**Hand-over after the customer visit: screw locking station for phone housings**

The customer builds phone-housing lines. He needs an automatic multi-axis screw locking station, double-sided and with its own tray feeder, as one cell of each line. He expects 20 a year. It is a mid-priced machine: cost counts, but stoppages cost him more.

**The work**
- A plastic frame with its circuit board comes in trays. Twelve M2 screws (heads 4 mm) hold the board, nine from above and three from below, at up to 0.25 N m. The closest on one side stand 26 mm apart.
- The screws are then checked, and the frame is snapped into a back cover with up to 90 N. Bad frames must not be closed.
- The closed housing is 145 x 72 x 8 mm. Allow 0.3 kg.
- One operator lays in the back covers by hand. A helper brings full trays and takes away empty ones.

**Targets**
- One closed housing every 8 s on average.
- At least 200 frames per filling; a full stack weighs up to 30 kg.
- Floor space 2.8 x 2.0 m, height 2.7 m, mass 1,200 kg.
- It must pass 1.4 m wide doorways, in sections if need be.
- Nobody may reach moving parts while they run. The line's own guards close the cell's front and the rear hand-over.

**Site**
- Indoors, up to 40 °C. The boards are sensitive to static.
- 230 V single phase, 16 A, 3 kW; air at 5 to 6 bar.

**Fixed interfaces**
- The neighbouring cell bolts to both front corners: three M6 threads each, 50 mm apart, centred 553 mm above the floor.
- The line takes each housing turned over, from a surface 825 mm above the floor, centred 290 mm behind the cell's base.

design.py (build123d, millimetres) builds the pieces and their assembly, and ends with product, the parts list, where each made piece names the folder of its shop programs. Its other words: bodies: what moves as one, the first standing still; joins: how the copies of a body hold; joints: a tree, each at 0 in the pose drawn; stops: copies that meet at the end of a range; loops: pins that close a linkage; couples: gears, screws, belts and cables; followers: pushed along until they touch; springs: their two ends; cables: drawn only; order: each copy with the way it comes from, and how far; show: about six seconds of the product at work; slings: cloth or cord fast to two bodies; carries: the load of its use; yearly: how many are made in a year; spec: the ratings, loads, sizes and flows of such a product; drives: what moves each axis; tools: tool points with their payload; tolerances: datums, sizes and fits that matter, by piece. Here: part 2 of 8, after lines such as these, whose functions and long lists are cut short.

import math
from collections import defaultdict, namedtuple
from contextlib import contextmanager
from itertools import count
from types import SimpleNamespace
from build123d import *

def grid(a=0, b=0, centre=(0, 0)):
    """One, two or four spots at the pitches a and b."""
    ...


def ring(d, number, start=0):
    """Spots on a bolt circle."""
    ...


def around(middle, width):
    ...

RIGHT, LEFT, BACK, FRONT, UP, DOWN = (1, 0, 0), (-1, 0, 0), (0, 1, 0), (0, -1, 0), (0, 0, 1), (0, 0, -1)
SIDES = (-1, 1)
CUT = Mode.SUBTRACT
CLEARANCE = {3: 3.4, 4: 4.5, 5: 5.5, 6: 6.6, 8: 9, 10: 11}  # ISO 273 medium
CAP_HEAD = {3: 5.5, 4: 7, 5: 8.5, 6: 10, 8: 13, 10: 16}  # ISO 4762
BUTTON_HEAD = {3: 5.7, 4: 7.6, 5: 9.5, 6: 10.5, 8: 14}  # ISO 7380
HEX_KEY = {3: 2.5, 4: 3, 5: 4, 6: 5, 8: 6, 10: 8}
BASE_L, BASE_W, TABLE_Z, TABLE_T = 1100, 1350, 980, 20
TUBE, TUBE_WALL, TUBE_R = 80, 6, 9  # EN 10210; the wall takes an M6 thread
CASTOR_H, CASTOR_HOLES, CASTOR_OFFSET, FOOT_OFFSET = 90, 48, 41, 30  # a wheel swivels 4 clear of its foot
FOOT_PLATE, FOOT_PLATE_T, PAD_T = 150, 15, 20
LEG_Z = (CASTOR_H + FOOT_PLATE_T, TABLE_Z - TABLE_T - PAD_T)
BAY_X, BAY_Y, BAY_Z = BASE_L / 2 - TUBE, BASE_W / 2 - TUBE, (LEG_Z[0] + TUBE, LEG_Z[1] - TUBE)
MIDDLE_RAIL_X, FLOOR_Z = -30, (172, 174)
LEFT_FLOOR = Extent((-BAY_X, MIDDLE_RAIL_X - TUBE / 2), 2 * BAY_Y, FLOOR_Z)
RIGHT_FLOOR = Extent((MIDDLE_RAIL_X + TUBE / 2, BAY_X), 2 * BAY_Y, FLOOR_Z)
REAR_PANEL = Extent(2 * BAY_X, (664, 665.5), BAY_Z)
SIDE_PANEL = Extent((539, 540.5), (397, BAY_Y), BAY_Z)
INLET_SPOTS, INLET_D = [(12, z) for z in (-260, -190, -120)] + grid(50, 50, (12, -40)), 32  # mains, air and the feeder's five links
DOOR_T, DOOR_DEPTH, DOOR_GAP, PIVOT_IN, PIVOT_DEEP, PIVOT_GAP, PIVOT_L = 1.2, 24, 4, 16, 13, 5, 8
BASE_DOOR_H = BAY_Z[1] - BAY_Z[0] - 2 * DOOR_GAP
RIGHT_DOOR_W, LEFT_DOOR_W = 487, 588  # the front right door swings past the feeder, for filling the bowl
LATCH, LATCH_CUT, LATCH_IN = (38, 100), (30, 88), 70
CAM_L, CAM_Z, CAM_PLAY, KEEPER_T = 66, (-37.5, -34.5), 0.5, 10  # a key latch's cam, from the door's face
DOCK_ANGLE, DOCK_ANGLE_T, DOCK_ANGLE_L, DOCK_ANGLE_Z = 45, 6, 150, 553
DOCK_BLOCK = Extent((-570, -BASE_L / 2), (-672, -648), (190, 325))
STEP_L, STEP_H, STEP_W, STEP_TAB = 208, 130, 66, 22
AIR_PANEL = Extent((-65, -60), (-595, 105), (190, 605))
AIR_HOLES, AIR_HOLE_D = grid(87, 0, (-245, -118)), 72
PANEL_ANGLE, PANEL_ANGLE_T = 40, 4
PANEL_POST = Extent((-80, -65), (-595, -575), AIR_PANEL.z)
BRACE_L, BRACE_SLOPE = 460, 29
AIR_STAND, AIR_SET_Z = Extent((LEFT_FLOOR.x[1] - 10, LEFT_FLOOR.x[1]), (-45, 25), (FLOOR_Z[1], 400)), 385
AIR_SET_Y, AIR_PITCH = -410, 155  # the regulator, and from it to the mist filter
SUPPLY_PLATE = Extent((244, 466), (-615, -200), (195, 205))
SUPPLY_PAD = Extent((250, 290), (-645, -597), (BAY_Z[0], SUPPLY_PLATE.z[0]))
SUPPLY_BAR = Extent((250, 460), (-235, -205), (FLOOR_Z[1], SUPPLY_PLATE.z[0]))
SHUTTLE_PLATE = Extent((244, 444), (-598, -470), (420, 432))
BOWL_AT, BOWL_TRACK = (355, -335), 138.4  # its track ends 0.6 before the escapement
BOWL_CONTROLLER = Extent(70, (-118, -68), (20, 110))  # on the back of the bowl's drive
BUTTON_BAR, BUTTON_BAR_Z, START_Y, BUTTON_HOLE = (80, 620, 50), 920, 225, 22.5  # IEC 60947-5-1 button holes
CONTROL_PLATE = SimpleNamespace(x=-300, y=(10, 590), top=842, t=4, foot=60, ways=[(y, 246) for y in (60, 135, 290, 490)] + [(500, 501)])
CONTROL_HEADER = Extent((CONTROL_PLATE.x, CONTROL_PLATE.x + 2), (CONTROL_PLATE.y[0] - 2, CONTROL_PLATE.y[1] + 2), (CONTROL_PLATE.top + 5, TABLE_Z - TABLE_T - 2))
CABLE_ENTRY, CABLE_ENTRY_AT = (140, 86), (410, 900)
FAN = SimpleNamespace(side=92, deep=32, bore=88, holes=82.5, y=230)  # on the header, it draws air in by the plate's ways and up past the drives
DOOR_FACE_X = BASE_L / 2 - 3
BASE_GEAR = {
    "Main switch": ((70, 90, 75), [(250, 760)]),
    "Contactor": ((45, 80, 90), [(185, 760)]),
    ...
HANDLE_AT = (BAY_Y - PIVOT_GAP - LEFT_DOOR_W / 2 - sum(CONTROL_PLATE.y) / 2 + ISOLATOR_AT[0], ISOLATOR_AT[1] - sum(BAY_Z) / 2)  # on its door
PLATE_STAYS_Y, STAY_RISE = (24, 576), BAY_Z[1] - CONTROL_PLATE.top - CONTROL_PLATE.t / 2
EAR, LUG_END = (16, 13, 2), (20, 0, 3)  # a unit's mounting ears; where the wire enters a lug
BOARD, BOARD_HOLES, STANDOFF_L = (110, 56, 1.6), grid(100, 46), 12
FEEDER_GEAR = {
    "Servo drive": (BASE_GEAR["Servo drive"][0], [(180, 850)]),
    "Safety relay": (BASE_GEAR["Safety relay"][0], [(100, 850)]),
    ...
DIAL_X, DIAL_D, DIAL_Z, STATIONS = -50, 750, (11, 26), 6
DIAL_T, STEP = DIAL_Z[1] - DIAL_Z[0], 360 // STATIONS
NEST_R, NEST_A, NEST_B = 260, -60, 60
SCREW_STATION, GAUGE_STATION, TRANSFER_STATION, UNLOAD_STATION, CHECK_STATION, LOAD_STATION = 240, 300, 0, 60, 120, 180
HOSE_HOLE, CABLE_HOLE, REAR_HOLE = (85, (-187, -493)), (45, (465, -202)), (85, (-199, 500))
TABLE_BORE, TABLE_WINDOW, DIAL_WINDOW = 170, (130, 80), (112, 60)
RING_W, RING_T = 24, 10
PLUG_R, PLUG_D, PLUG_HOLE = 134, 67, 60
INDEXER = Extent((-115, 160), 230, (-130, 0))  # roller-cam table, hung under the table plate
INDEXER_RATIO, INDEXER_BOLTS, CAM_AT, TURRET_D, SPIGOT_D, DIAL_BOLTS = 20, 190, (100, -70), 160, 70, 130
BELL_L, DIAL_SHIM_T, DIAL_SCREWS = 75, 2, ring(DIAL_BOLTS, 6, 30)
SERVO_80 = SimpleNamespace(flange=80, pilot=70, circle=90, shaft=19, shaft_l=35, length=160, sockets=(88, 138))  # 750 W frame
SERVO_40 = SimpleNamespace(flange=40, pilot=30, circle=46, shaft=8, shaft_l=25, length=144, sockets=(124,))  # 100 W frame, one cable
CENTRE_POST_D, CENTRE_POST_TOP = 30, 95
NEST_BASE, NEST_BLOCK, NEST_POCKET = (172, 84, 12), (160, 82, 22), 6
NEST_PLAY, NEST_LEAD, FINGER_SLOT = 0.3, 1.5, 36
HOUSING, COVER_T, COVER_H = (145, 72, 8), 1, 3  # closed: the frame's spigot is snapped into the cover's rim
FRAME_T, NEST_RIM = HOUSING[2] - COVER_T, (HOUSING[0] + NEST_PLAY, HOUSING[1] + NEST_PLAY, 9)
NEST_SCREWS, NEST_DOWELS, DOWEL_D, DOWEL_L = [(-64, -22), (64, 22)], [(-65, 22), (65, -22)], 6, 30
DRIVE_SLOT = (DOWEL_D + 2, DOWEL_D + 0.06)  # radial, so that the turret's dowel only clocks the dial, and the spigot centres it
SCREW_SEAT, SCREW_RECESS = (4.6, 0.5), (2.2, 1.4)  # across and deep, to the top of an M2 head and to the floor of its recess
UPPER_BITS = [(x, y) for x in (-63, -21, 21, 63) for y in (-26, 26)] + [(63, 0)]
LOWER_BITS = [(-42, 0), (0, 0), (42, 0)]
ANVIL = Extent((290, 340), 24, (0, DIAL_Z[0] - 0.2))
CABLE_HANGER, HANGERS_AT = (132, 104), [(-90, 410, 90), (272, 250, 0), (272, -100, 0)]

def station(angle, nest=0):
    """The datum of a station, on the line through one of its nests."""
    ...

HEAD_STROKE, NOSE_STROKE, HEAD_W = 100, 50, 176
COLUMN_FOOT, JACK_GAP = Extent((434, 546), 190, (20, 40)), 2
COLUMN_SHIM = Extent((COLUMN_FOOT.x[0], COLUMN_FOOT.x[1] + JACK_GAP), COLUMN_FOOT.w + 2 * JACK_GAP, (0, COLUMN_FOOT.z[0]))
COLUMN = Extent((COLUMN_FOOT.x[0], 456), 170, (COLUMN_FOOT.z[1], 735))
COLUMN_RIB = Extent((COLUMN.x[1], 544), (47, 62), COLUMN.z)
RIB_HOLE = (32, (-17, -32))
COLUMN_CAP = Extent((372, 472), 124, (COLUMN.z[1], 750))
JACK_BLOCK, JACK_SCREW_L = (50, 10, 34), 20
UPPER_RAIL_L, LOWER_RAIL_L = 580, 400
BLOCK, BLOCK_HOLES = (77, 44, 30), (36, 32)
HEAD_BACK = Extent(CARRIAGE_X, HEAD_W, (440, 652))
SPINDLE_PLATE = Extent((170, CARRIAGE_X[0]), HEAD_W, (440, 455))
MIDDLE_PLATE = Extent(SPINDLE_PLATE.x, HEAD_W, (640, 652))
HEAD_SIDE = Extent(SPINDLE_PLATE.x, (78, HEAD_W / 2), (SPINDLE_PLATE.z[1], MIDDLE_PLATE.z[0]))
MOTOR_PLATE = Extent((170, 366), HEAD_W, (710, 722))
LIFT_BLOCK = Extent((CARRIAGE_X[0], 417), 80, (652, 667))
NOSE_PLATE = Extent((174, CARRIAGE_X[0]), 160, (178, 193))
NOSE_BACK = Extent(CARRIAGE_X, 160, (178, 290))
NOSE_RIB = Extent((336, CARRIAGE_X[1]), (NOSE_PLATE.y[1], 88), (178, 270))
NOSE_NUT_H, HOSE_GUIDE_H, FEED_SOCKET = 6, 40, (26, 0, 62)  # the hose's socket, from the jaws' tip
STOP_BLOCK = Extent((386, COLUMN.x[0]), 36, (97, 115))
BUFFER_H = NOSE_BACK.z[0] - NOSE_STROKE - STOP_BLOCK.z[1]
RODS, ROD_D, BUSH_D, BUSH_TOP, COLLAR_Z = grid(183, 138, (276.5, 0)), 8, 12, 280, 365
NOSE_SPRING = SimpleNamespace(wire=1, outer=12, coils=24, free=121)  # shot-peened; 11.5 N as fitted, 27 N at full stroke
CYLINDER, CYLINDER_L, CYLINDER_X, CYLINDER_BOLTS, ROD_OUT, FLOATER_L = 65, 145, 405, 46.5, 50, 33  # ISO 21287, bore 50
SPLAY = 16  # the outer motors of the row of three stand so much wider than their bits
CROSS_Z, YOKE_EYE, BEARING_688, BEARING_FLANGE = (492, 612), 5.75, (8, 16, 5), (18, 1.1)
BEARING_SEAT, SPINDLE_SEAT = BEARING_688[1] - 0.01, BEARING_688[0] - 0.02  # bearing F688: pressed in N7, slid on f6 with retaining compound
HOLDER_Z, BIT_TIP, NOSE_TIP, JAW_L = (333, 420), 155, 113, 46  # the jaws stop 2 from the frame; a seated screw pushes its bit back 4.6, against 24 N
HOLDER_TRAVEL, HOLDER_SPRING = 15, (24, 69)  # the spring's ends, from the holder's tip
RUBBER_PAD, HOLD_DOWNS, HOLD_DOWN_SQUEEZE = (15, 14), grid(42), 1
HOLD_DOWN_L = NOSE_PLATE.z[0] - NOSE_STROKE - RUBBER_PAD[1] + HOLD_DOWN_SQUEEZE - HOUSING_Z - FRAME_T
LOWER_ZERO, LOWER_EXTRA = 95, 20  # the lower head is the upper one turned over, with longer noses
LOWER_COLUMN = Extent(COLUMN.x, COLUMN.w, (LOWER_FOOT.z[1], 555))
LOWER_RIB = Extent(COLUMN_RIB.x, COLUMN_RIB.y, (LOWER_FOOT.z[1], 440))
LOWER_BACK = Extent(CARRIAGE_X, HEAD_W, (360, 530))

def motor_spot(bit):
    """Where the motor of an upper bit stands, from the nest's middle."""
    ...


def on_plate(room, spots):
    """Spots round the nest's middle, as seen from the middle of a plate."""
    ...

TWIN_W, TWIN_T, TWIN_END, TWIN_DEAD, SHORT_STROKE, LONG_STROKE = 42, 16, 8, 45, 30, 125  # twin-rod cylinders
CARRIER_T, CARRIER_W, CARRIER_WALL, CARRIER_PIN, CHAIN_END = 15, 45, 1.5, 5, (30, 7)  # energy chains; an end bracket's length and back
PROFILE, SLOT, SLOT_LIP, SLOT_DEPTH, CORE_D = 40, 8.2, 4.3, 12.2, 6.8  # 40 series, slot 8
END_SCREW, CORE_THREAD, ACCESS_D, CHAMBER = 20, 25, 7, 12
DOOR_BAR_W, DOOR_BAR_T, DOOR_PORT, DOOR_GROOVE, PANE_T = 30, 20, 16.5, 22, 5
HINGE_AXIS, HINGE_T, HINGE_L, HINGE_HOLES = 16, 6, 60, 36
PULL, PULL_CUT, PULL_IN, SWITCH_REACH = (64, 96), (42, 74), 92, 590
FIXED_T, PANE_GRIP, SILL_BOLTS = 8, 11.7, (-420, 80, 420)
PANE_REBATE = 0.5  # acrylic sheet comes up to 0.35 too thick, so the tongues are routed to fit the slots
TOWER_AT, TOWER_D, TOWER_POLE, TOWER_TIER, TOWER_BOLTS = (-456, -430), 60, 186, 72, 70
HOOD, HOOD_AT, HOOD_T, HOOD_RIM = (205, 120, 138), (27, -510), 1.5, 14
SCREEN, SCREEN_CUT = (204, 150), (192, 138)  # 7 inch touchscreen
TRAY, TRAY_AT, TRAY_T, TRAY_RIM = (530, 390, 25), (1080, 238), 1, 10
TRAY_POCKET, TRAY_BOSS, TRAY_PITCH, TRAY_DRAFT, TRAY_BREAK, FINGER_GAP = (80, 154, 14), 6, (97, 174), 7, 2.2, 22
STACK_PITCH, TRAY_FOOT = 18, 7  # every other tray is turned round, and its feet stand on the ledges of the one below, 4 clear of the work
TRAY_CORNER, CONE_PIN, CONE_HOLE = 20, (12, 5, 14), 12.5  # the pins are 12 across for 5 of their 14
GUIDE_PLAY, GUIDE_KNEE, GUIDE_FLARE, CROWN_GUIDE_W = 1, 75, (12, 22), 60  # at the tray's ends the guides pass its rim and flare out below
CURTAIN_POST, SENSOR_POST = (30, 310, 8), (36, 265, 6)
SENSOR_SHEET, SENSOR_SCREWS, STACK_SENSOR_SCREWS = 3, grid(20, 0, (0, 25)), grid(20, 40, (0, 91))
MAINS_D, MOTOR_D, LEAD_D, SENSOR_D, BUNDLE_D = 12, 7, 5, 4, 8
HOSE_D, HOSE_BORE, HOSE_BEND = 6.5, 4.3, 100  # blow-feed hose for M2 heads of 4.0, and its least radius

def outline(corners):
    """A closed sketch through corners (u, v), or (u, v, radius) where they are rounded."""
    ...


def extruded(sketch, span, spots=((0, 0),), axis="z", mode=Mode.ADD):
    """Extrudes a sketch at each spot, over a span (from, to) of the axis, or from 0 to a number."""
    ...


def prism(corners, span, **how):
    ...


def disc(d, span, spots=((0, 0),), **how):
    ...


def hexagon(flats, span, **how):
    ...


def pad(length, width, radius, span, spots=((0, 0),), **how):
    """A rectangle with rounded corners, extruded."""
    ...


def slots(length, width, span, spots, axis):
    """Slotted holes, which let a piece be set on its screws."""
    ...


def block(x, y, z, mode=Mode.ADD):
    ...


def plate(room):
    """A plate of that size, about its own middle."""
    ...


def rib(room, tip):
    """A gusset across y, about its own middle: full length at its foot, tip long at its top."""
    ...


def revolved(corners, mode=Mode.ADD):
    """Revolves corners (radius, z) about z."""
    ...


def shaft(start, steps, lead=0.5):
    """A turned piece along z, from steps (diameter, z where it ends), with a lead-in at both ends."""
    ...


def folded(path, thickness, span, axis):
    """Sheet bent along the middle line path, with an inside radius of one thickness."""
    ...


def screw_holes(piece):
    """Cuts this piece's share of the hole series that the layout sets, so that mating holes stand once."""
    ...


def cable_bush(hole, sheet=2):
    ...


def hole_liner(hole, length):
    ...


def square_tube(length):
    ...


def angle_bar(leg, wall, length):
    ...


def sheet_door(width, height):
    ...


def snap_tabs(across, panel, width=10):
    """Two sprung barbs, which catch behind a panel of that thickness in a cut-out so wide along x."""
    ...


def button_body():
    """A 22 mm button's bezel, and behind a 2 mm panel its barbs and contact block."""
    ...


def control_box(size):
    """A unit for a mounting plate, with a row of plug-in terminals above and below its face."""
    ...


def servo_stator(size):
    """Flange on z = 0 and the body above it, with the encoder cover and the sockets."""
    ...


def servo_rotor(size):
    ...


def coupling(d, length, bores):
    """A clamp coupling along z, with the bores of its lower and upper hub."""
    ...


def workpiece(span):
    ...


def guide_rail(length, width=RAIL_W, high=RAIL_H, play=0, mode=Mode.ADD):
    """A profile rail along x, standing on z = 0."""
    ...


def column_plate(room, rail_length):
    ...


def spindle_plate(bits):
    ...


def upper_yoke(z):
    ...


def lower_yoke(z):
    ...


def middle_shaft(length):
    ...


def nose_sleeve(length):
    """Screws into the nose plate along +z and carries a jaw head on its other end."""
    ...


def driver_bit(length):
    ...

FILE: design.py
def twin_rods(stroke, high=TWIN_T):
    back = 5 - stroke - TWIN_DEAD
    block((0.2, TWIN_END), TWIN_W, (0.5, high + 0.5))
    disc(6, (back, 1), grid(22, 0, (0, TWIN_T / 2)), axis="x")
    disc(9.9, (back, back + 10), grid(22, 0, (0, TWIN_T / 2)), axis="x")


def cable_carrier(size):
    """An energy chain between its two end brackets; the U opens toward +y, from the crown of its bend."""
    legs = [end - size.crown for end in size.ends]
    for wall, mode in ((0, Mode.ADD), (CARRIER_WALL, CUT)):
        x = (size.x[1] - size.x[0]) / 2 - CHAIN_END[1] - wall
        inner, floor = x - CARRIER_T + 2 * wall, CARRIER_T - wall
        prism([(-x, legs[0]), (-x, wall, x - 1), (x, wall, x - 1), (x, legs[1]), (inner, legs[1]),
               (inner, floor, inner - 1), (-inner, floor, inner - 1), (-inner, legs[0])], around(0, CARRIER_W - 2 * wall), mode=mode)
    disc(CARRIER_PIN + 0.1, around(0, CARRIER_W), [(side * (x + inner) / 2, leg - CHAIN_END[0] / 2) for side, leg in zip(SIDES, legs)], mode=CUT)


def slotted_profile(length, cells=1):
    """Aluminium profile along z: 40 x 40, or 80 wide along x with two cells."""
    half, floor = PROFILE / 2, PROFILE / 2 - SLOT_DEPTH
    flank = [(SLOT / 2, half + 1), (SLOT / 2, half - SLOT_LIP), (10, half - SLOT_LIP), (10, floor + 4.5), (5.5, floor)]
    slot = outline(flank + [(-x, y) for x, y in flank[::-1]])
    cores = grid(PROFILE * (cells - 1))
    with BuildSketch(mode=Mode.PRIVATE) as section:
        RectangleRounded(PROFILE * cells, PROFILE, 2)
        for core in cores:
            for turn in (0, 180) + (90,) * (core == cores[0]) + (270,) * (core == cores[-1]):
                add(Pos(*core) * Rot(0, 0, turn) * slot, mode=CUT)
        with Locations(*cores):
            Circle(CORE_D / 2, mode=CUT)
        with Locations(*grid(PROFILE * cells - 10, PROFILE - 10)):
            Rectangle(6, 6, mode=CUT)
        if cells == 2:
            chamber = [(8, -18), (8, -11), (CHAMBER, -7.2), (CHAMBER, 7.2), (8, 11), (8, 18)]
            add(outline(chamber + [(-x, -y) for x, y in chamber]), mode=CUT)
    extruded(section.sketch, length)


def door_bar(length):
    """Mitred door profile along z, its outer edge on x = 0, with a screw port and a groove for the pane."""
    half, whole = length / 2, around(0, length)
    prism([(0, -half), (DOOR_BAR_W, DOOR_BAR_W - half), (DOOR_BAR_W, half - DOOR_BAR_W), (0, half)], around(0, DOOR_BAR_T), axis="y")
    block((DOOR_GROOVE, DOOR_BAR_W), PANE_T + 0.6, whole, CUT)
    block((2, 6), DOOR_BAR_T - 4, whole, CUT)
    pad(6, 3.4, 0, whole, grid(0, 12.6, (25, 0)), mode=CUT)
    disc(3.2, whole, [(DOOR_PORT, 0)], mode=CUT)


def door_pane(door):
    inset = 2 * DOOR_GROOVE + 1
    pad(door.width - inset, door.height - inset, 0, around(0, PANE_T))
    pad(*PULL_CUT, 3, around(0, PANE_T), [(door.width / 2 - PULL_IN, 0)], mode=CUT)


def fixed_pane(length, width):
    """A pane with four rebated tongues, which reach into the slots round an opening."""
    tongue = (-FIXED_T / 2, FIXED_T / 2 - PANE_REBATE)
    pad(length - 1, width - 1, 0, around(0, FIXED_T))
    pad(length + 2 * PANE_GRIP, width - 1, 0, tongue)
    pad(length - 1, width + 2 * PANE_GRIP, 0, tongue)


def slot_nut_body(d):
    prism([(-6.7, 0), (-6.7, -3), (-4, -5.5), (4, -5.5), (6.7, -3), (6.7, 0), (3.9, 0), (3.9, 2.5), (-3.9, 2.5), (-3.9, 0)], around(0, 18), axis="x")
    disc(d, (-5.5, 2.5), mode=CUT)


def hinge_leaf(side, own, other):
    """One leaf of a hinge about y; own and other are the spans of the two leaves' knuckles."""
    block((0, side * HINGE_L / 2), HINGE_L, (0, HINGE_T))
    for span in other:
        block(2 * HINGE_T + 0.4, span, (0, HINGE_T), CUT)
    for span in own:
        disc(2 * HINGE_T - 0.4, span, [(0, HINGE_T)], axis="y")


def hood_wall():
    x, y = (HOOD[0] - HOOD_T) / 2, (HOOD[1] - HOOD_T) / 2
    folded([(-x, y - HOOD_T / 2), (-x, -y), (x + HOOD_T / 2, -y)], HOOD_T, HOOD[2], "z")


def screen_case(panel):
    pad(*SCREEN, 4, 7)
    pad(SCREEN[0] - 36, SCREEN[1] - 36, 0, (5, 7), mode=CUT)
    pad(SCREEN_CUT[0] - 6, SCREEN_CUT[1] - 0.4, 2, -30)
    snap_tabs(SCREEN_CUT[0], panel, 30)


def lamp_tier():
    shaft(0, [(TOWER_D, TOWER_TIER - 6), (TOWER_D - 4, TOWER_TIER)], 1)
    disc(6, TOWER_TIER, mode=CUT)


def grown(corners, by):
    """An anticlockwise outline of corners (u, v, radius), moved outward all round."""
    spots, moved = [Vector(*c[:2]) for c in corners], []
    for k, (spot, (_, _, radius)) in enumerate(zip(spots, corners)):
        before, after = (spot - spots[k - 1]).normalized(), (spots[(k + 1) % len(spots)] - spot).normalized()
        corner = spot + (before + after).cross(Vector(UP)) * (by / (1 + before.dot(after)))
        moved.append((corner.X, corner.Y, radius and radius + by * math.copysign(1, before.cross(after).Z)))
    return outline(moved)


def both_halves(half):
    """An outline that is the same when turned round, from its lower half."""
    return half + [(-u, -v, r) for u, v, r in half]


def drafted(corners, span, wall, spots=((0, 0),), mode=Mode.ADD):
    """A boss or pocket of the tray with draft and a broken upper edge."""
    lean, (foot, top) = 1 if mode == CUT else -1, span
    draft = (top - foot - TRAY_BREAK) * math.tan(math.radians(TRAY_DRAFT))
    for spot in spots:
        levels = ((foot, 0), (top - TRAY_BREAK, draft), (top, draft + TRAY_BREAK))
        loft([Pos(*spot, z - wall * (0.5 if k == 1 else 1)) * grown(corners, lean * (by + wall * (0.5 if k == 2 else 1))) for k, (z, by) in enumerate(levels)], ruled=True, mode=mode)


def tray_form(wall):
    """The tray's upper face as a body, or with wall what lies under its sheet."""
    x, y, high = TRAY[0] / 2 - TRAY_RIM, TRAY[1] / 2 - TRAY_RIM, TRAY[2]
    u, v, floor = TRAY_POCKET[0] / 2, TRAY_POCKET[1] / 2, high - TRAY_POCKET[2]
    files, rows, row = [TRAY_PITCH[0] * k for k in range(-2, 3)], grid(0, TRAY_PITCH[1]), TRAY_PITCH[1] / 2
    notch = ((-22, 0), (-18, TRAY_FOOT), (18, TRAY_FOOT), (22, 0))
    sides = [(-x, -y, TRAY_CORNER), *((file + a, b - y, 0) for file in files for a, b in notch),
             (x, -y, TRAY_CORNER), *((x - b, across + a, 0) for _, across in rows for a, b in notch)]
    pockets = [(file + du, dv, 6) for file in files for du, dv in ((-u, -FINGER_GAP / 2), (-u, -v), (u, -v), (u, -FINGER_GAP / 2))]
    flute = ((-4, 0, 4), (-4, 8, 2), (4, 8, 2), (4, 0, 4))
    boss = [(10 - u, 16 - v, 5), *((middle + a, 16 + b - v, r) for middle in around(0, 24) for a, b, r in flute), (u - 10, 16 - v, 5)]
    with BuildPart(mode=Mode.PRIVATE) as form:
        drafted(both_halves(sides), (0, high), wall)
        # Every other notch is a foot, and the rest are filled up to a ledge.
        drafted(both_halves([(-32, -7.5, 0), (32, -7.5, 0)]), (0, STACK_PITCH), wall, [(file, (y - 8) * (-1) ** k) for k, file in enumerate(files)])
        drafted(both_halves([(-7.5, -32, 0), (7.5, -32, 0)]), (0, STACK_PITCH), wall, grid(2 * (x - 8), 0, (0, row)))
        drafted(both_halves(pockets[1:-1]), (floor, high), wall, rows, CUT)
        drafted(both_halves(boss), (floor, floor + TRAY_BOSS), wall, [(file, across) for file in files for _, across in rows])
    return form.part


def flared(x, way):
    """The lower end of a guide that leads the rising tray to its place."""
    return [(x, -GUIDE_KNEE), (x + way * GUIDE_FLARE[0], -GUIDE_KNEE - GUIDE_FLARE[1])]


def carrier_spacer(reach):
    """A Z that holds a carrier's fixed end off the cabinet's wall."""
    folded([(1, -14), (1, 22), (reach - 1, 22), (reach - 1, 52)], 2, around(0, 40), "y")


def sensor_angle(high, t=SENSOR_SHEET):
    folded([(t / 2, 0), (t / 2, high - t / 2), (-18 - 2 * t, high - t / 2)], t, around(0, SENSOR_POST[0]), "y")


def flanged_bush(outside, length, flange, bore):
    """Hangs from z = 0, with its flange there."""
    shaft(-length, [(outside, -10), (flange, 0)], 1)
    disc(bore + 0.06, -length, mode=CUT)


# ---------------------------------------------------------------- Pieces: screws


def make_cap_screw(d, length):
    with BuildPart() as part:
        disc(d, -length)
        disc(CAP_HEAD[d], d)
        hexagon(HEX_KEY[d], (0.45 * d, d), mode=CUT)
    return part.part


def make_button_screw(d, length):
    rim, high = BUTTON_HEAD[d] / 2, 0.55 * d
    with BuildPart() as part:
        revolved([(0, -length), (d / 2, -length), (d / 2, 0), (rim, 0), (0.9 * rim, 0.4 * high), (0.45 * rim, high), (0, high)])
        hexagon(0.6 * d, (0.4 * high, high), mode=CUT)
    return part.part


def make_flat_screw(d, length):
    with BuildPart() as part:
        revolved([(0, -length), (d / 2, -length), (d / 2, -0.62 * d), (1.12 * d, 0), (0, 0)])
        hexagon(0.6 * d, -0.4 * d, mode=CUT)
    return part.part


def make_nut_m5():
    with BuildPart() as part:
        hexagon(8, 4.7)
        disc(5, 4.7, mode=CUT)
    return part.part


# ---------------------------------------------------------------- Pieces: welded base


def make_leg():
    with BuildPart() as part:
        square_tube(LEG_Z[1] - LEG_Z[0])
        screw_holes("Leg")
    return part.part


def make_cross_rail():
    with BuildPart() as part:
        square_tube(2 * BAY_X)
        screw_holes("Cross rail")
    return part.part


def make_side_rail():
    with BuildPart() as part:
        square_tube(2 * BAY_Y)
        screw_holes("Side rail")
    return part.part


def make_foot_plate():
    with BuildPart() as part:
        pad(FOOT_PLATE, FOOT_PLATE, 3, FOOT_PLATE_T)
        screw_holes("Foot plate")
    return part.part


def make_table_pad():
    with BuildPart() as part:
        pad(TUBE, TUBE, 3, PAD_T)
        screw_holes("Table pad")
    return part.part


def make_left_floor():
    with BuildPart() as part:
        plate(LEFT_FLOOR)
        screw_holes("Left floor")
    return part.part


def make_right_floor():
    with BuildPart() as part:
        plate(RIGHT_FLOOR)
    return part.part


def make_rear_panel():
    with BuildPart() as part:
        plate(REAR_PANEL)
    return part.part


def make_side_panel():
    with BuildPart() as part:
        plate(SIDE_PANEL)
        disc(INLET_D, around(0, SIDE_PANEL.l), INLET_SPOTS, axis="x", mode=CUT)
    return part.part


def make_grommet():
    with BuildPart() as part:
        revolved([(0, -5), (17, -5), (17, -2), (INLET_D / 2, -2), (INLET_D / 2, 0), (19, 0), (19, 3), (0, 3)])
        disc(MAINS_D, (-5, 3), mode=CUT)
    return part.part


def make_cable_bush_16():
    with BuildPart() as part:
        cable_bush(16)
    return part.part


def make_cable_bush_40():
    with BuildPart() as part:
        cable_bush(40)
    return part.part


def make_levelling_foot():
    with BuildPart() as part:
        revolved([(0, 0), (50, 0), (50, 12), (26, 26), (0, 26)])
        hexagon(24, (26, 35))
        disc(16, (35, 120))
        hexagon(24, (CASTOR_H - 14.8, CASTOR_H))
    return part.part


def make_castor():
    with BuildPart() as wheel:
        shaft(-15, [(60, 15)], 4)
    with BuildPart() as part:
        pad(64, 64, 5, -5)
        disc(42, (-16, -5))
        for side in SIDES:
            prism([(-16, -12), (18, -12), (32, -62, 8), (4, -62, 8)], around(side * 17, 3), axis="y")
        block(30, 37, (-16, -12))
        disc(10, around(0, 40), [(16, -52)], axis="y")
        add(at(16, 0, -52, BACK) * wheel.part)
        screw_holes("Castor")
    return part.part


def make_right_base_door():
    with BuildPart() as part:
        sheet_door(RIGHT_DOOR_W, BASE_DOOR_H)
    return part.part


def make_left_base_door():
    with BuildPart() as part:
        sheet_door(LEFT_DOOR_W, BASE_DOOR_H)
    return part.part


def make_control_door():
    with BuildPart() as part:
        sheet_door(LEFT_DOOR_W, BASE_DOOR_H)
        disc(BUTTON_HOLE, -DOOR_T, [HANDLE_AT], mode=CUT)
    return part.part


def make_isolator_handle():
    with BuildPart() as part:
        pad(66, 66, 4, 10)
        disc(50, (10, 16))
        pad(14, 56, 5, (16, 34))
        disc(BUTTON_HOLE - 0.3, -DOOR_T)
        disc(17, -26)
        snap_tabs(BUTTON_HOLE - 0.2, DOOR_T, 3)
        pad(8, 8, 0, (-26, -12), mode=CUT)
    return part.part


def make_door_pivot():
    # Flanged bush on which a sheet door turns
    with BuildPart() as part:
        shaft(0, [(10, 5.6), (14, PIVOT_L)], 0.3)
        screw_holes("Door pivot")
    return part.part


def make_door_washer():
    # Carries the door's weight
    with BuildPart() as part:
        shaft(0, [(16, DOOR_GAP - 0.1)], 0.3)
        disc(10.2, DOOR_GAP, mode=CUT)
    return part.part


def make_flush_latch():
    with BuildPart() as part:
        pad(*LATCH, 3, 2.5)
        pad(20, LATCH_CUT[1] - 0.4, 2, -16)
        pad(24, 70, 2, (2, 2.5), mode=CUT)
        snap_tabs(LATCH_CUT[0], DOOR_T)
    return part.part


def make_latch_barrel():
    with BuildPart() as part:
        shaft(CAM_Z[1], [(14, -16.1), (10, 0.6), (13, 2)], 0.3)
        pad(8, 8, 0, CAM_Z)
        pad(6, 2, 0, (-3, 2), mode=CUT)
        disc(5, CAM_Z, mode=CUT)
        screw_holes("Latch barrel")
    return part.part


def make_latch_cam():
    with BuildPart() as part:
        pad(CAM_L + 10, 20, 6, CAM_Z, [(CAM_L / 2 - 5, 0)])
        pad(8.1, 8.1, 0, CAM_Z, mode=CUT)
    return part.part


def make_door_catch():
    with BuildPart() as part:
        block(60, (0, 14), (0, 18))
        block(20, (14, 30), (0, 4))
        screw_holes("Door catch")
    return part.part


def make_dock_angle():
    with BuildPart() as part:
        angle_bar(DOCK_ANGLE, DOCK_ANGLE_T, DOCK_ANGLE_L)
        screw_holes("Dock angle")
    return part.part


def make_dock_block():
    with BuildPart() as part:
        plate(DOCK_BLOCK)
        screw_holes("Dock block")
    return part.part


def make_step_bracket():
    with BuildPart() as part:
        folded([(1, STEP_H + STEP_TAB), (1, STEP_H), (STEP_L, STEP_H), (STEP_L, 1), (STEP_L + STEP_TAB, 1)], 2, around(0, STEP_W), "y")
        screw_holes("Step bracket")
    return part.part


def make_air_panel():
    with BuildPart() as part:
        plate(AIR_PANEL)
        disc(AIR_HOLE_D, around(0, AIR_PANEL.l), AIR_HOLES, axis="x", mode=CUT)
        screw_holes("Air panel")
    return part.part


def make_panel_angle():
    with BuildPart() as part:
        angle_bar(PANEL_ANGLE, PANEL_ANGLE_T, AIR_PANEL.w)
        screw_holes("Panel angle")
    return part.part


def make_panel_post():
    with BuildPart() as part:
        plate(PANEL_POST)
        screw_holes("Panel post")
    return part.part


def make_panel_brace():
    with BuildPart() as part:
        pad(BRACE_L, 20, 2, 4)
        screw_holes("Panel brace")
    return part.part


def make_air_stand():
    # Carries a unit of the air set behind the clear panel
    with BuildPart() as part:
        plate(AIR_STAND)
        screw_holes("Air stand")
    return part.part


def make_air_unit():
    with BuildPart() as part:
        block(150, 45, (0, 55))
        for d, span in ((44, (-125, 0)), (12, (-140, -125)), (36, (0, 70))):
            disc(d, span, [(20, 28)], axis="y")
        disc(42, (55, 75), [(20, 0)])
        disc(24, (0, 45), [(58, 28)], axis="y")
        disc(18, (-105, 90), [(0, 28)], axis="x")
        block(around(-AIR_PITCH, 100), 45, (0, 55))
        for d, span in ((50, (-105, 0)), (12, (-120, -105))):
            disc(d, span, [(10 - AIR_PITCH, 28)], axis="y")
        block(around(-AIR_PITCH - 30, 30), (0, 60), (10, 45))
        screw_holes("Air unit")
    return part.part


def make_supply_plate():
    with BuildPart() as part:
        plate(SUPPLY_PLATE)
        screw_holes("Supply plate")
    return part.part


def make_supply_pad():
    with BuildPart() as part:
        plate(SUPPLY_PAD)
        screw_holes("Supply pad")
    return part.part


def make_supply_bar():
    with BuildPart() as part:
        plate(SUPPLY_BAR)
        screw_holes("Supply bar")
    return part.part


def make_shuttle_post():
    with BuildPart() as part:
        disc(20, SHUTTLE_PLATE.z[0] - SUPPLY_PLATE.z[1])
        screw_holes("Shuttle post")
    return part.part


def make_shuttle_plate():
    with BuildPart() as part:
        plate(SHUTTLE_PLATE)
        screw_holes("Shuttle plate")
    return part.part


def make_screw_distributor():
    with BuildPart() as part:
        block(110, 120, (0, 8))
        pad(44, 44, 6, (-75, -5), [(-15, 30)], axis="y")
        disc(12, (-5, 20), [(-15, 30)], axis="y")
        block(80, (15, 60), (8, 55))
        disc(HOSE_D + 2.5, (55, 70), [(x, y) for x in range(-30, 31, 12) for y in (28, 48)])
        screw_holes("Screw distributor")
    return part.part

def make_bowl_feeder():
    with BuildPart() as part:
        disc(200, 8)
        revolved([(0, 8), (78, 8), (78, 170), (100, 190), (100, 262), (97, 262), (97, 194), (0, 205)])
        block(14, (98, BOWL_TRACK), (250, 262))
        block(*BOWL_CONTROLLER.spans)
        disc(20, BOWL_CONTROLLER.x[0] - 12, [(BOWL_CONTROLLER.cy, BOWL_CONTROLLER.cz)], axis="x")  # sets the amplitude
        screw_holes("Bowl feeder")
    return part.part


def make_button_bar():
    with BuildPart() as part:
        depth, length, high = BUTTON_BAR
        folded([(-1, 19), (-1, -1), (1 - depth, -1), (1 - depth, -high)], 2, around(0, length), "y")
        disc(BUTTON_HOLE, -2, [(-depth / 2, y) for y in (-START_Y, 0, START_Y)], mode=CUT)
        screw_holes("Button bar")
    return part.part


def make_start_button():
    with BuildPart() as part:
        button_body()
        revolved([(0, 9), (9, 9), (9, 20), (20, 20), (20, 27, 3), (0, 31)])
    return part.part


def make_stop_button():
    with BuildPart() as part:
        button_body()
        revolved([(0, 9), (9, 9), (9, 18), (20, 18), (20, 28, 3), (0, 32)])
    return part.part


# ---------------------------------------------------------------- Pieces: controls


def make_control_plate():
    with BuildPart() as part:
        size = CONTROL_PLATE
        mid, high = size.t / 2, size.top - FLOOR_Z[1]
        folded([(-size.foot, mid), (-mid, mid), (-mid, high), (-40, high)], size.t, size.y[1] - size.y[0], "y")
        disc(60, -size.t, size.ways, axis="x", mode=CUT)
        screw_holes("Control plate")
    return part.part


def make_control_wall():
    with BuildPart() as part:
        back, tongue, top = CONTROL_PLATE.x + CONTROL_PLATE.t, DOOR_DEPTH + 2 - DOOR_FACE_X, CONTROL_HEADER.z[1]
        low, high = BAY_Z[0] + 20, BAY_Z[1] - 1
        prism([(-BAY_X, FLOOR_Z[1]), (back, FLOOR_Z[1]), (back, top), (-BAY_X, top), (-BAY_X, high), (tongue, high), (tongue, low), (-BAY_X, low)],
              around(0, CONTROL_HEADER.l), axis="y")
        slots(5, 68, around(0, CONTROL_HEADER.l), [(2.5 - CAM_PLAY - CAM_Z[1] - DOOR_FACE_X, sum(BAY_Z) / 2)], "y")  # takes the latch's cam
    return part.part


def make_control_header():
    with BuildPart() as part:
        plate(CONTROL_HEADER)
        pad(*CABLE_ENTRY, 3, around(0, CONTROL_HEADER.l), [(CABLE_ENTRY_AT[0] - CONTROL_HEADER.cy, CABLE_ENTRY_AT[1] - CONTROL_HEADER.cz)], axis="x", mode=CUT)
        disc(FAN.bore, around(0, CONTROL_HEADER.l), [(FAN.y - CONTROL_HEADER.cy, 0)], axis="x", mode=CUT)
        screw_holes("Control header")
    return part.part


def make_cabinet_fan():
    with BuildPart() as part:
        pad(FAN.side, FAN.side, 4, FAN.deep)
        disc(FAN.bore, FAN.deep, mode=CUT)
        for guard in ((0, 2), (FAN.deep - 2, FAN.deep)):
            for d in (76, 62, 48):
                disc(d, guard)
                disc(d - 4, guard, mode=CUT)
            block(FAN.side, 3, guard)
            block(3, FAN.side, guard)
        disc(34, FAN.deep)
        screw_holes("Cabinet fan")
    return part.part


def make_cable_entry():
    with BuildPart() as part:
        pad(CABLE_ENTRY[0] + 12, CABLE_ENTRY[1] + 12, 5, 4)
        pad(CABLE_ENTRY[0] - 4, CABLE_ENTRY[1] - 0.4, 3, -6)
        pad(CABLE_ENTRY[0] - 8, CABLE_ENTRY[1] - 5, 3, (-6, 4), mode=CUT)
        snap_tabs(CABLE_ENTRY[0], CONTROL_HEADER.l, 30)
    return part.part


def make_plate_stay():
    # Ties the control plate's top to the base
    with BuildPart() as part:
        folded([(36, 1), (-10, 1), (-10, STAY_RISE - 1), (-204, STAY_RISE - 1)], 2, around(0, 24), "y")
        screw_holes("Plate stay")
    return part.part


def make_plate_bush_60():
    with BuildPart() as part:
        cable_bush(60, CONTROL_PLATE.t)
    return part.part


def make_earth_lug():
    with BuildPart() as part:
        disc(11, 2)
        block((0, 9), 6, (0, 2))
        block((8, LUG_END[0]), 6, (0, 6))
        screw_holes("Earth lug")
    return part.part


def make_main_switch():
    with BuildPart() as part:
        control_box(BASE_GEAR["Main switch"][0])
        pad(7, 7, 0, DOOR_FACE_X + CONTROL_PLATE.x - 18)
        screw_holes("Main switch")
    return part.part


def make_contactor():
    with BuildPart() as part:
        control_box(BASE_GEAR["Contactor"][0])
        screw_holes("Contactor")
    return part.part


def make_power_supply():
    with BuildPart() as part:
        control_box(BASE_GEAR["Power supply"][0])
        screw_holes("Power supply")
    return part.part


def make_safety_relay():
    with BuildPart() as part:
        control_box(BASE_GEAR["Safety relay"][0])
        screw_holes("Safety relay")
    return part.part


def make_controller():
    with BuildPart() as part:
        control_box(BASE_GEAR["Controller"][0])
        screw_holes("Controller")
    return part.part


def make_servo_drive():
    with BuildPart() as part:
        control_box(BASE_GEAR["Servo drive"][0])
        screw_holes("Servo drive")
    return part.part


def make_spindle_drive():
    with BuildPart() as part:
        control_box(BASE_GEAR["Spindle drive"][0])
        screw_holes("Spindle drive")
    return part.part


def make_terminal_strip():
    with BuildPart() as part:
        control_box(BASE_GEAR["Terminal strip"][0])
        screw_holes("Terminal strip")
    return part.part


def make_valve_terminal():
    with BuildPart() as part:
        control_box(BASE_GEAR["Valve terminal"][0])
        screw_holes("Valve terminal")
    return part.part


def make_remote_station():
    with BuildPart() as part:
        control_box(FEEDER_GEAR["Remote station"][0])
        screw_holes("Remote station")
    return part.part


def make_sensor_board():
    # Fuses and hands out 24 V to six sensors, and shows their signals
    with BuildPart() as part:
        pad(*BOARD[:2], 3, BOARD[2])
        screw_holes("Sensor board")
    return part.part


def make_standoff():
    with BuildPart() as part:
        hexagon(5.5, STANDOFF_L)
        disc(3, -4)
        screw_holes("Standoff")
    return part.part


# ---------------------------------------------------------------- Pieces: table, indexer, dial and nests


def make_table_plate():
    with BuildPart() as part:
        pad(BASE_L, BASE_W, 2, -TABLE_T)
        for d, spot in (HOSE_HOLE, CABLE_HOLE, REAR_HOLE, (TABLE_BORE, (DIAL_X, 0))):
            disc(d, -TABLE_T, [spot], mode=CUT)
        with BuildSketch(Pos(0, 0, -TABLE_Z) * station(SCREW_STATION, NEST_A) * Pos(NEST_R, 0)):
            RectangleRounded(*TABLE_WINDOW, 15)
        extrude(amount=-TABLE_T, mode=CUT)
        screw_holes("Table plate")
    return part.part


def make_indexer_housing():
    with BuildPart() as part:
        block(*INDEXER.spans)
        disc(TABLE_BORE - 1, 12)
        pad(SERVO_80.flange, SERVO_80.flange, 5, (0, INDEXER.y[1] + BELL_L), [CAM_AT], axis="y")
        disc(TURRET_D + 0.2, (-8, 12), mode=CUT)
        disc(TURRET_D + 20.2, (-30.1, -7.9), mode=CUT)
        disc(TURRET_D + 6, (-112, -30), mode=CUT)
        disc(CENTRE_POST_D + 0.2, INDEXER.z, mode=CUT)
        disc(84, around(0, 110), [CAM_AT], axis="y", mode=CUT)
        disc(25.1, (-90, INDEXER.y[1]), [CAM_AT], axis="y", mode=CUT)
        disc(SERVO_80.pilot, (INDEXER.y[1], INDEXER.y[1] + BELL_L), [CAM_AT], axis="y", mode=CUT)
        pad(44, 56, 8, (INDEXER.z[0], CAM_AT[1]), [(CAM_AT[0], INDEXER.y[1] + 36)], mode=CUT)  # window for the coupling's screws
        screw_holes("Indexer housing")
    return part.part


def make_indexer_turret():
    with BuildPart() as part:
        shaft(-110, [(116, -30), (TURRET_D + 20, -8), (TURRET_D, TABLE_T + DIAL_Z[0] - DIAL_SHIM_T), (SPIGOT_D - 0.04, TABLE_T + DIAL_Z[0] + 9)])
        with Locations((0, 0, CAM_AT[1])), PolarLocations(64, 12):
            Cylinder(9, 20, rotation=(0, 90, 0))
        disc(50, (-110, 50), mode=CUT)
        screw_holes("Indexer turret")
    return part.part


def make_indexer_cam():
    with BuildPart() as part:
        revolved([(0, -88), (12.5, -88), (12.5, -54.9), (40, -54.9), (40, -46), (27.5, -22), (24.8, -9), (24.8, 9), (27.5, 22), (40, 46), (40, 54.9),
                  (12.5, 54.9), (12.5, 116), (7.5, 116), (7.5, 148), (0, 148)])
    return part.part


def make_braked_servo():
    with BuildPart() as part:
        servo_stator(SERVO_80)
        screw_holes("Braked servo")
    return part.part


def make_braked_rotor():
    with BuildPart() as part:
        servo_rotor(SERVO_80)
    return part.part


def make_servo_coupling():
    with BuildPart() as part:
        coupling(44, 56, (15, SERVO_80.shaft))
    return part.part


def make_dial_ring():
    with BuildPart() as part:
        disc(DIAL_D, RING_T)
        disc(DIAL_D - 2 * RING_W, RING_T, mode=CUT)
        screw_holes("Dial ring")
    return part.part


def make_dial_shim():
    # Its thickness is chosen at fitting: it sets the dial 0.2 over the anvil, whatever the table's plate measures
    with BuildPart() as part:
        disc(TURRET_D, DIAL_SHIM_T)
        disc(SPIGOT_D + 1, DIAL_SHIM_T, mode=CUT)
        disc(CLEARANCE[8], DIAL_SHIM_T, DIAL_SCREWS, mode=CUT)
        disc(DOWEL_D + 1, DIAL_SHIM_T, ring(DIAL_BOLTS, 1), mode=CUT)
    return part.part


def make_cable_hanger():
    # Carries the trunk of cables under the table
    with BuildPart() as part:
        x, z = CABLE_HANGER[0] / 2, -CABLE_HANGER[1]
        folded([(-x - 22, -1), (-x, -1), (-x, z), (x, z), (x, -1), (x + 22, -1)], 2, around(0, 25), "y")
        screw_holes("Cable hanger")
    return part.part


def make_hole_liner_22():
    with BuildPart() as part:
        hole_liner(CENTRE_POST_D - 8, 14)
    return part.part


def make_hole_liner_45():
    with BuildPart() as part:
        hole_liner(CABLE_HOLE[0], TABLE_T)
    return part.part


def make_hole_liner_85():
    with BuildPart() as part:
        hole_liner(HOSE_HOLE[0], TABLE_T)
    return part.part


def make_anvil():
    # Backs up the dial beside the screwing station
    with BuildPart() as part:
        plate(ANVIL)
        screw_holes("Anvil")
    return part.part


def make_dial():
    with BuildPart() as part:
        with BuildSketch():
            Circle(DIAL_D / 2)
            Circle(SPIGOT_D / 2, mode=CUT)
            with Locations(*ring(DIAL_BOLTS, 1)):
                SlotOverall(*DRIVE_SLOT, mode=CUT)
            with PolarLocations(PLUG_R, STATIONS):
                Circle(PLUG_HOLE / 2, mode=CUT)
            with PolarLocations(NEST_R, STATIONS), Locations((0, NEST_A)):
                RectangleRounded(*DIAL_WINDOW, 12, mode=CUT)
        extrude(amount=DIAL_T)
        screw_holes("Dial")
    return part.part


def make_dial_plug():
    with BuildPart() as part:
        shaft(-DIAL_T - 3, [(PLUG_HOLE + 0.8, -DIAL_T - 0.1), (PLUG_HOLE - 0.1, 0), (PLUG_D, 3)], 0.8)
        disc(PLUG_HOLE - 3, -DIAL_T - 3, mode=CUT)
    return part.part


def make_nest_base():
    with BuildPart() as part:
        pad(*NEST_BASE[:2], 6, NEST_BASE[2], [(4, 0)])
        pad(*DIAL_WINDOW, 12, NEST_BASE[2], mode=CUT)
        screw_holes("Nest base")
    return part.part


def make_nest(lead=NEST_LEAD):
    with BuildPart() as part:
        top = NEST_BLOCK[2]
        pad(*NEST_BLOCK[:2], 6, top)
        pad(*NEST_RIM, (top - NEST_POCKET, top), mode=CUT)
        if lead:
            chamfer(part.faces().sort_by(Axis.Z)[-1].inner_wires()[0].edges(), lead)
        block(FINGER_SLOT, NEST_BLOCK[1], (top - NEST_POCKET, top), CUT)
        pad(DIAL_WINDOW[0] - 6, 24, 10, top, mode=CUT)
        screw_holes("Nest")
    return part.part


def make_dowel():
    with BuildPart() as part:
        disc(DOWEL_D, DOWEL_L)
    return part.part


def make_ball_plunger():
    with BuildPart() as part:
        shaft(-7.5, [(2.4, -6.5), (4, 3)], 0.4)
    return part.part


def make_board_frame():
    with BuildPart() as part:
        pad(HOUSING[0] - 2 * COVER_T - 0.1, HOUSING[1] - 2 * COVER_T - 0.1, 8, COVER_H - COVER_T)
        chamfer(part.edges().group_by(Axis.Z)[0], 0.6)
        workpiece((COVER_H - COVER_T, FRAME_T))
        for d, deep in (SCREW_SEAT, SCREW_RECESS):
            disc(d, (FRAME_T - deep, FRAME_T), UPPER_BITS, mode=CUT)
            disc(d, deep, LOWER_BITS, mode=CUT)
    return part.part


def make_back_cover():
    with BuildPart() as part:
        workpiece(COVER_H)
        pad(HOUSING[0] - 2 * COVER_T, HOUSING[1] - 2 * COVER_T, 8, (COVER_T, COVER_H), mode=CUT)
    return part.part


def make_centre_post():
    """Stands still in the hollow turret, and leads air and cable to the ionisers."""
    with BuildPart() as part:
        length = CENTRE_POST_TOP + TABLE_T + INDEXER.h + 20
        disc(CENTRE_POST_D, length)
        disc(CENTRE_POST_D - 8, length, mode=CUT)
    return part.part


def make_post_flange():
    # The centre post passes through it and is welded underneath
    with BuildPart() as part:
        disc(90, 6)
        disc(CENTRE_POST_D + 0.1, 6, mode=CUT)
        screw_holes("Post flange")
    return part.part


def make_post_clamp():
    with BuildPart() as part:
        disc(60, -20)
        disc(CENTRE_POST_D, -20, mode=CUT)
        screw_holes("Post clamp")
    return part.part


def make_ioniser_plate():
    with BuildPart() as part:
        pad(110, 150, 10, 6)
        disc(CENTRE_POST_D + 1, 6, mode=CUT)
        screw_holes("Ioniser plate")
    return part.part


def make_ioniser():
    with BuildPart() as part:
        pad(56, 40, 3, 26)
        screw_holes("Ioniser")
    return part.part


def make_air_nozzle():
    with BuildPart() as part:
        shaft(-6, [(8, 0), (16, 22)])
        disc(SENSOR_D, (-6, -5), mode=CUT)
        beads = [corner for k in range(6) for corner in ((5, 8 + 16 * k), (8, 19 + 16 * k))]
        revolve(Plane((0, 0, 12), UP, BACK) * outline([(0, 0), (5, 0), *beads, (5, 104), (2, 118), (0, 118)]), Axis((0, 0, 12), RIGHT))
    return part.part


# ---------------------------------------------------------------- Pieces: screwing heads


def make_column_shim():
    with BuildPart() as part:
        plate(COLUMN_SHIM)
        screw_holes("Column shim")
    return part.part


def make_column_foot():
    with BuildPart() as part:
        plate(COLUMN_FOOT)
        screw_holes("Column foot")
    return part.part


def make_jack_block():
    """Its two screws push the column's foot into line with a master part, before the foot is pinned."""
    with BuildPart() as part:
        Box(*JACK_BLOCK)
        screw_holes("Jack block")
    return part.part


def make_column():
    with BuildPart() as part:
        column_plate(COLUMN, UPPER_RAIL_L)
        screw_holes("Column")
    return part.part


def make_column_rib():
    with BuildPart() as part:
        rib(COLUMN_RIB, COLUMN_CAP.x[1] - COLUMN.x[1])
        disc(RIB_HOLE[0], around(0, COLUMN_RIB.w), [RIB_HOLE[1]], axis="y", mode=CUT)
        screw_holes("Column rib")
    return part.part


def make_column_cap():
    with BuildPart() as part:
        plate(COLUMN_CAP)
        disc(30, around(0, COLUMN_CAP.h), [(CYLINDER_X - COLUMN_CAP.cx, 0)], mode=CUT)
        screw_holes("Column cap")
    return part.part


def make_hose_bracket():
    with BuildPart() as part:
        slant, high = Vector(-math.sin(math.radians(28)), math.cos(math.radians(28))), 208
        knee = Vector(1, 61)
        folded([(1, 0), tuple(knee)[:2], tuple(knee + slant * 92)[:2]], 2, high, "z")
        with BuildSketch(Plane(knee + slant * 50 + Vector(0, 0, 122), slant, slant.cross(Vector(UP)))), Locations(*grid(0, 94)):
            Circle(30)
        extrude(amount=2, both=True, mode=CUT)
        screw_holes("Hose bracket")
    return part.part


def make_upper_rail():
    with BuildPart() as part:
        guide_rail(UPPER_RAIL_L)
        screw_holes("Upper rail")
    return part.part


def make_rail_block():
    with BuildPart() as part:
        block(*BLOCK[:2], (4.6, BLOCK[2]))
        guide_rail(around(0, BLOCK[0]), play=0.05, mode=CUT)
        screw_holes("Rail block")
    return part.part


def make_lower_rail():
    with BuildPart() as part:
        guide_rail(LOWER_RAIL_L)
        screw_holes("Lower rail")
    return part.part


def make_head_cylinder():
    with BuildPart() as part:
        pad(CYLINDER, CYLINDER, 6, CYLINDER_L)
        disc(50, (15, CYLINDER_L - 15), mode=CUT)
        disc(16.1, 15, mode=CUT)
        screw_holes("Head cylinder")
    return part.part


def make_head_piston():
    with BuildPart() as part:
        shaft(-ROD_OUT, [(16, 15 + HEAD_STROKE), (49.9, CYLINDER_L - 15)])
        disc(10, (-ROD_OUT, 16 - ROD_OUT), mode=CUT)
    return part.part


def make_floating_joint():
    with BuildPart() as part:
        shaft(-13, [(10, 0), (24, 22), (15, FLOATER_L), (10, FLOATER_L + 12)])
    return part.part


def make_lift_block():
    with BuildPart() as part:
        plate(LIFT_BLOCK)
        screw_holes("Lift block")
    return part.part


def make_head_back():
    with BuildPart() as part:
        plate(HEAD_BACK)
        screw_holes("Head back")
    return part.part


def make_spindle_plate():
    with BuildPart() as part:
        spindle_plate(UPPER_BITS)
        screw_holes("Spindle plate")
    return part.part


def make_head_side():
    with BuildPart() as part:
        plate(HEAD_SIDE)
        pad(HEAD_SIDE.l - 32, HEAD_SIDE.h - 28, 9, around(0, HEAD_SIDE.w), axis="y", mode=CUT)
        screw_holes("Head side")
    return part.part


def make_middle_plate():
    with BuildPart() as part:
        plate(MIDDLE_PLATE)
        disc(BEARING_SEAT, around(0, MIDDLE_PLATE.h), on_plate(MIDDLE_PLATE, map(motor_spot, UPPER_BITS)), mode=CUT)
        screw_holes("Middle plate")
    return part.part


def make_head_post():
    with BuildPart() as part:
        shaft(0, [(16, MOTOR_PLATE.z[0] - MIDDLE_PLATE.z[1])])
        screw_holes("Head post")
    return part.part


def make_motor_plate():
    with BuildPart() as part:
        plate(MOTOR_PLATE)
        disc(SERVO_40.pilot, around(0, MOTOR_PLATE.h), on_plate(MOTOR_PLATE, map(motor_spot, UPPER_BITS)), mode=CUT)
        screw_holes("Motor plate")
    return part.part


def make_spindle_servo():
    with BuildPart() as part:
        servo_stator(SERVO_40)
        pad(12, 12, 0, (5, SERVO_40.length), grid(SERVO_40.flange, SERVO_40.flange)[::3], mode=CUT)
        screw_holes("Spindle servo")
    return part.part


def make_spindle_rotor():
    with BuildPart() as part:
        servo_rotor(SERVO_40)
    return part.part


def make_spindle_coupling():
    with BuildPart() as part:
        coupling(20, 28, (8, SERVO_40.shaft))
        for z in around(14, 2.8):
            revolved([(7.5, z - 0.9), (9.5, z - 0.4), (9.5, z + 0.4), (7.5, z + 0.9)])
    return part.part


def make_jointed_shaft():
    with BuildPart() as part:
        length = CROSS_Z[1] - CROSS_Z[0]
        lower_yoke(0)
        middle_shaft(length)
        upper_yoke(length)
        for axis in "xy":
            disc(4.1, around(0, 13.8), [(0, 0), (0, length)], axis=axis)
        for z in (0, length):
            block(7, 7, around(z, 7))
    return part.part


def make_upper_yoke():
    with BuildPart() as part:
        upper_yoke(0)
    return part.part


def make_joint_cross():
    with BuildPart() as part:
        Box(7, 7, 7)
        for axis in "xy":
            disc(4, around(0, 13.6), axis=axis)
    return part.part


def make_cardan_shaft():
    with BuildPart() as part:
        middle_shaft(math.hypot(CROSS_Z[1] - CROSS_Z[0], SPLAY))
    return part.part


def make_lower_yoke():
    with BuildPart() as part:
        lower_yoke(0)
    return part.part


def make_bearing_688_outer():
    with BuildPart() as part:
        shaft(0, [BEARING_FLANGE, BEARING_688[1:]])
        disc(10.7, BEARING_688[2], mode=CUT)
    return part.part


def make_bearing_688_inner():
    with BuildPart() as part:
        disc(10.6, BEARING_688[2])
        disc(BEARING_688[0], BEARING_688[2], mode=CUT)
    return part.part


def make_spindle():
    with BuildPart() as part:
        shaft(-35, [(8, -4), (10, 0), (SPINDLE_SEAT, 35)])
    return part.part


def make_bearing_spacer():
    # Lies between a spindle's inner rings, and in pairs under the lower couplings
    with BuildPart() as part:
        length = SPINDLE_PLATE.h - 2 * BEARING_688[2]
        shaft(0, [(10.5, length)], 0.2)
        disc(8.1, length, mode=CUT)
    return part.part


def make_bit_holder():
    with BuildPart() as part:
        length, mouth = HOLDER_Z[1] - HOLDER_Z[0], HOLDER_SPRING[0] + HOLDER_TRAVEL
        shaft(mouth, [(12, HOLDER_SPRING[1]), (16, length)])
        hexagon(6.1, (mouth, mouth + 14), mode=CUT)
        disc(8.1, (mouth + 14, mouth + 17 + HOLDER_TRAVEL), mode=CUT)
        disc(8, (length - 15, length), mode=CUT)
    return part.part


def make_bit_collet():
    with BuildPart() as part:
        collar = HOLDER_SPRING[0] + HOLDER_TRAVEL + 14
        shaft(0, [(10, 12), (15, HOLDER_SPRING[0])])
        hexagon(6, (HOLDER_SPRING[0], collar))
        disc(8, (collar, collar + 3))
        disc(4, 15, mode=CUT)
    return part.part


def make_holder_spring():
    with BuildPart() as part:
        length = HOLDER_SPRING[1] - HOLDER_SPRING[0]
        disc(14.8, length)
        disc(12.4, length, mode=CUT)
    return part.part


def make_upper_bit():
    with BuildPart() as part:
        driver_bit(HOLDER_Z[0] + 15 - BIT_TIP)
    return part.part


def make_lower_bit():
    with BuildPart() as part:
        driver_bit(HOLDER_Z[0] + 15 - BIT_TIP + LOWER_EXTRA)
    return part.part


def make_nose_plate():
    with BuildPart() as part:
        plate(NOSE_PLATE)
        disc(BUSH_D, around(0, NOSE_PLATE.h), [(x - NOSE_PLATE.cx, y) for x, y in RODS], mode=CUT)
        screw_holes("Nose plate")
    return part.part


def make_nose_back():
    with BuildPart() as part:
        plate(NOSE_BACK)
        screw_holes("Nose back")
    return part.part


def make_upper_nose():
    with BuildPart() as part:
        nose_sleeve(NOSE_PLATE.z[0] - NOSE_TIP - JAW_L)
        screw_holes("Upper nose")
    return part.part


def make_lower_nose():
    with BuildPart() as part:
        nose_sleeve(NOSE_PLATE.z[0] - NOSE_TIP - JAW_L + LOWER_EXTRA)
        screw_holes("Lower nose")
    return part.part


def make_nose_rib():
    with BuildPart() as part:
        x, z = NOSE_RIB.l / 2, NOSE_RIB.h / 2
        prism([(-x, -z), (x, -z), (x, z), (x - NOSE_BACK.l, z), (-x, NOSE_PLATE.h - z)], around(0, NOSE_RIB.w), axis="y")
        screw_holes("Nose rib")
    return part.part


def make_nose_nut():
    with BuildPart() as part:
        disc(22, NOSE_NUT_H)
        pad(22, 4, 0, NOSE_NUT_H, grid(0, 23), mode=CUT)
        disc(12, NOSE_NUT_H, mode=CUT)
    return part.part


def make_hose_guide():
    with BuildPart() as part:
        shaft(-10, [(10, 0), (13, 6), (10, HOSE_GUIDE_H)])
        disc(HOSE_D + 0.2, (-10, HOSE_GUIDE_H), mode=CUT)
    return part.part


def make_jaw_head():
    """Stands on its tip; the feed branch leans toward +x."""
    with BuildPart() as part:
        revolved([(0, 0), (3.5, 0), (7, 14), (7, JAW_L), (0, JAW_L)])
        feed, socket = Vector(FEED_SOCKET[0], 0, 38), [FEED_SOCKET[:2]]
        for branch, mouth, foot, mode in ((HOSE_D, HOSE_D + 2.5, 49, Mode.ADD), (HOSE_BORE, HOSE_BORE + 0.4, 52, CUT)):
            with BuildSketch(Plane((0, 0, 16), BACK, feed), mode=Mode.PRIVATE) as section:
                Circle(branch / 2)
            extrude(section.sketch, feed.length, mode=mode)
            disc(mouth, (foot, FEED_SOCKET[2]), socket, mode=mode)
        disc(HOSE_BORE + 0.1, JAW_L, mode=CUT)
        disc(10, (JAW_L - 10, JAW_L), mode=CUT)
    return part.part


def make_hold_down_post():
    # Presses the frame into its nest while the lower bits push
    with BuildPart() as part:
        shaft(-12, [(6, -2), (4.6, 0), (14, HOLD_DOWN_L)])
        screw_holes("Hold-down post")
    return part.part


def make_rubber_pad():
    with BuildPart() as part:
        shaft(-8, [(6, 0), RUBBER_PAD])
    return part.part


def make_guide_rod():
    with BuildPart() as part:
        length = SPINDLE_PLATE.z[0] - NOSE_PLATE.z[0]
        shaft(0, [(ROD_D, length), (4.6, length + 2), (6, length + 12)])
        screw_holes("Guide rod")
    return part.part


def make_rod_washer():
    """The nose plate hangs on it."""
    with BuildPart() as part:
        disc(14, 2)
        screw_holes("Rod washer")
    return part.part


def make_guide_bush():
    with BuildPart() as part:
        shaft(0, [(BUSH_D + 0.04, NOSE_PLATE.h), (14, BUSH_TOP - NOSE_PLATE.z[0])])
        disc(ROD_D + 0.3, BUSH_TOP - NOSE_PLATE.z[0], mode=CUT)
        screw_holes("Guide bush")
    return part.part


def make_nose_spring():
    with BuildPart() as part:
        disc(NOSE_SPRING.outer, COLLAR_Z - BUSH_TOP)
        disc(NOSE_SPRING.outer - 2 * NOSE_SPRING.wire, COLLAR_Z - BUSH_TOP, mode=CUT)
    return part.part


def make_rod_collar():
    with BuildPart() as part:
        disc(22, 10)
        disc(ROD_D, 10, mode=CUT)
    return part.part


def make_stop_block():
    with BuildPart() as part:
        plate(STOP_BLOCK)
        screw_holes("Stop block")
    return part.part


def make_buffer():
    with BuildPart() as part:
        shaft(-9, [(6, 0), (14, BUFFER_H)])
    return part.part


def make_lower_column():
    with BuildPart() as part:
        column_plate(LOWER_COLUMN, LOWER_RAIL_L)
        screw_holes("Lower column")
    return part.part


def make_lower_rib():
    with BuildPart() as part:
        rib(LOWER_RIB, 24)
        screw_holes("Lower rib")
    return part.part


def make_lower_back():
    with BuildPart() as part:
        plate(LOWER_BACK)
        screw_holes("Lower back")
    return part.part
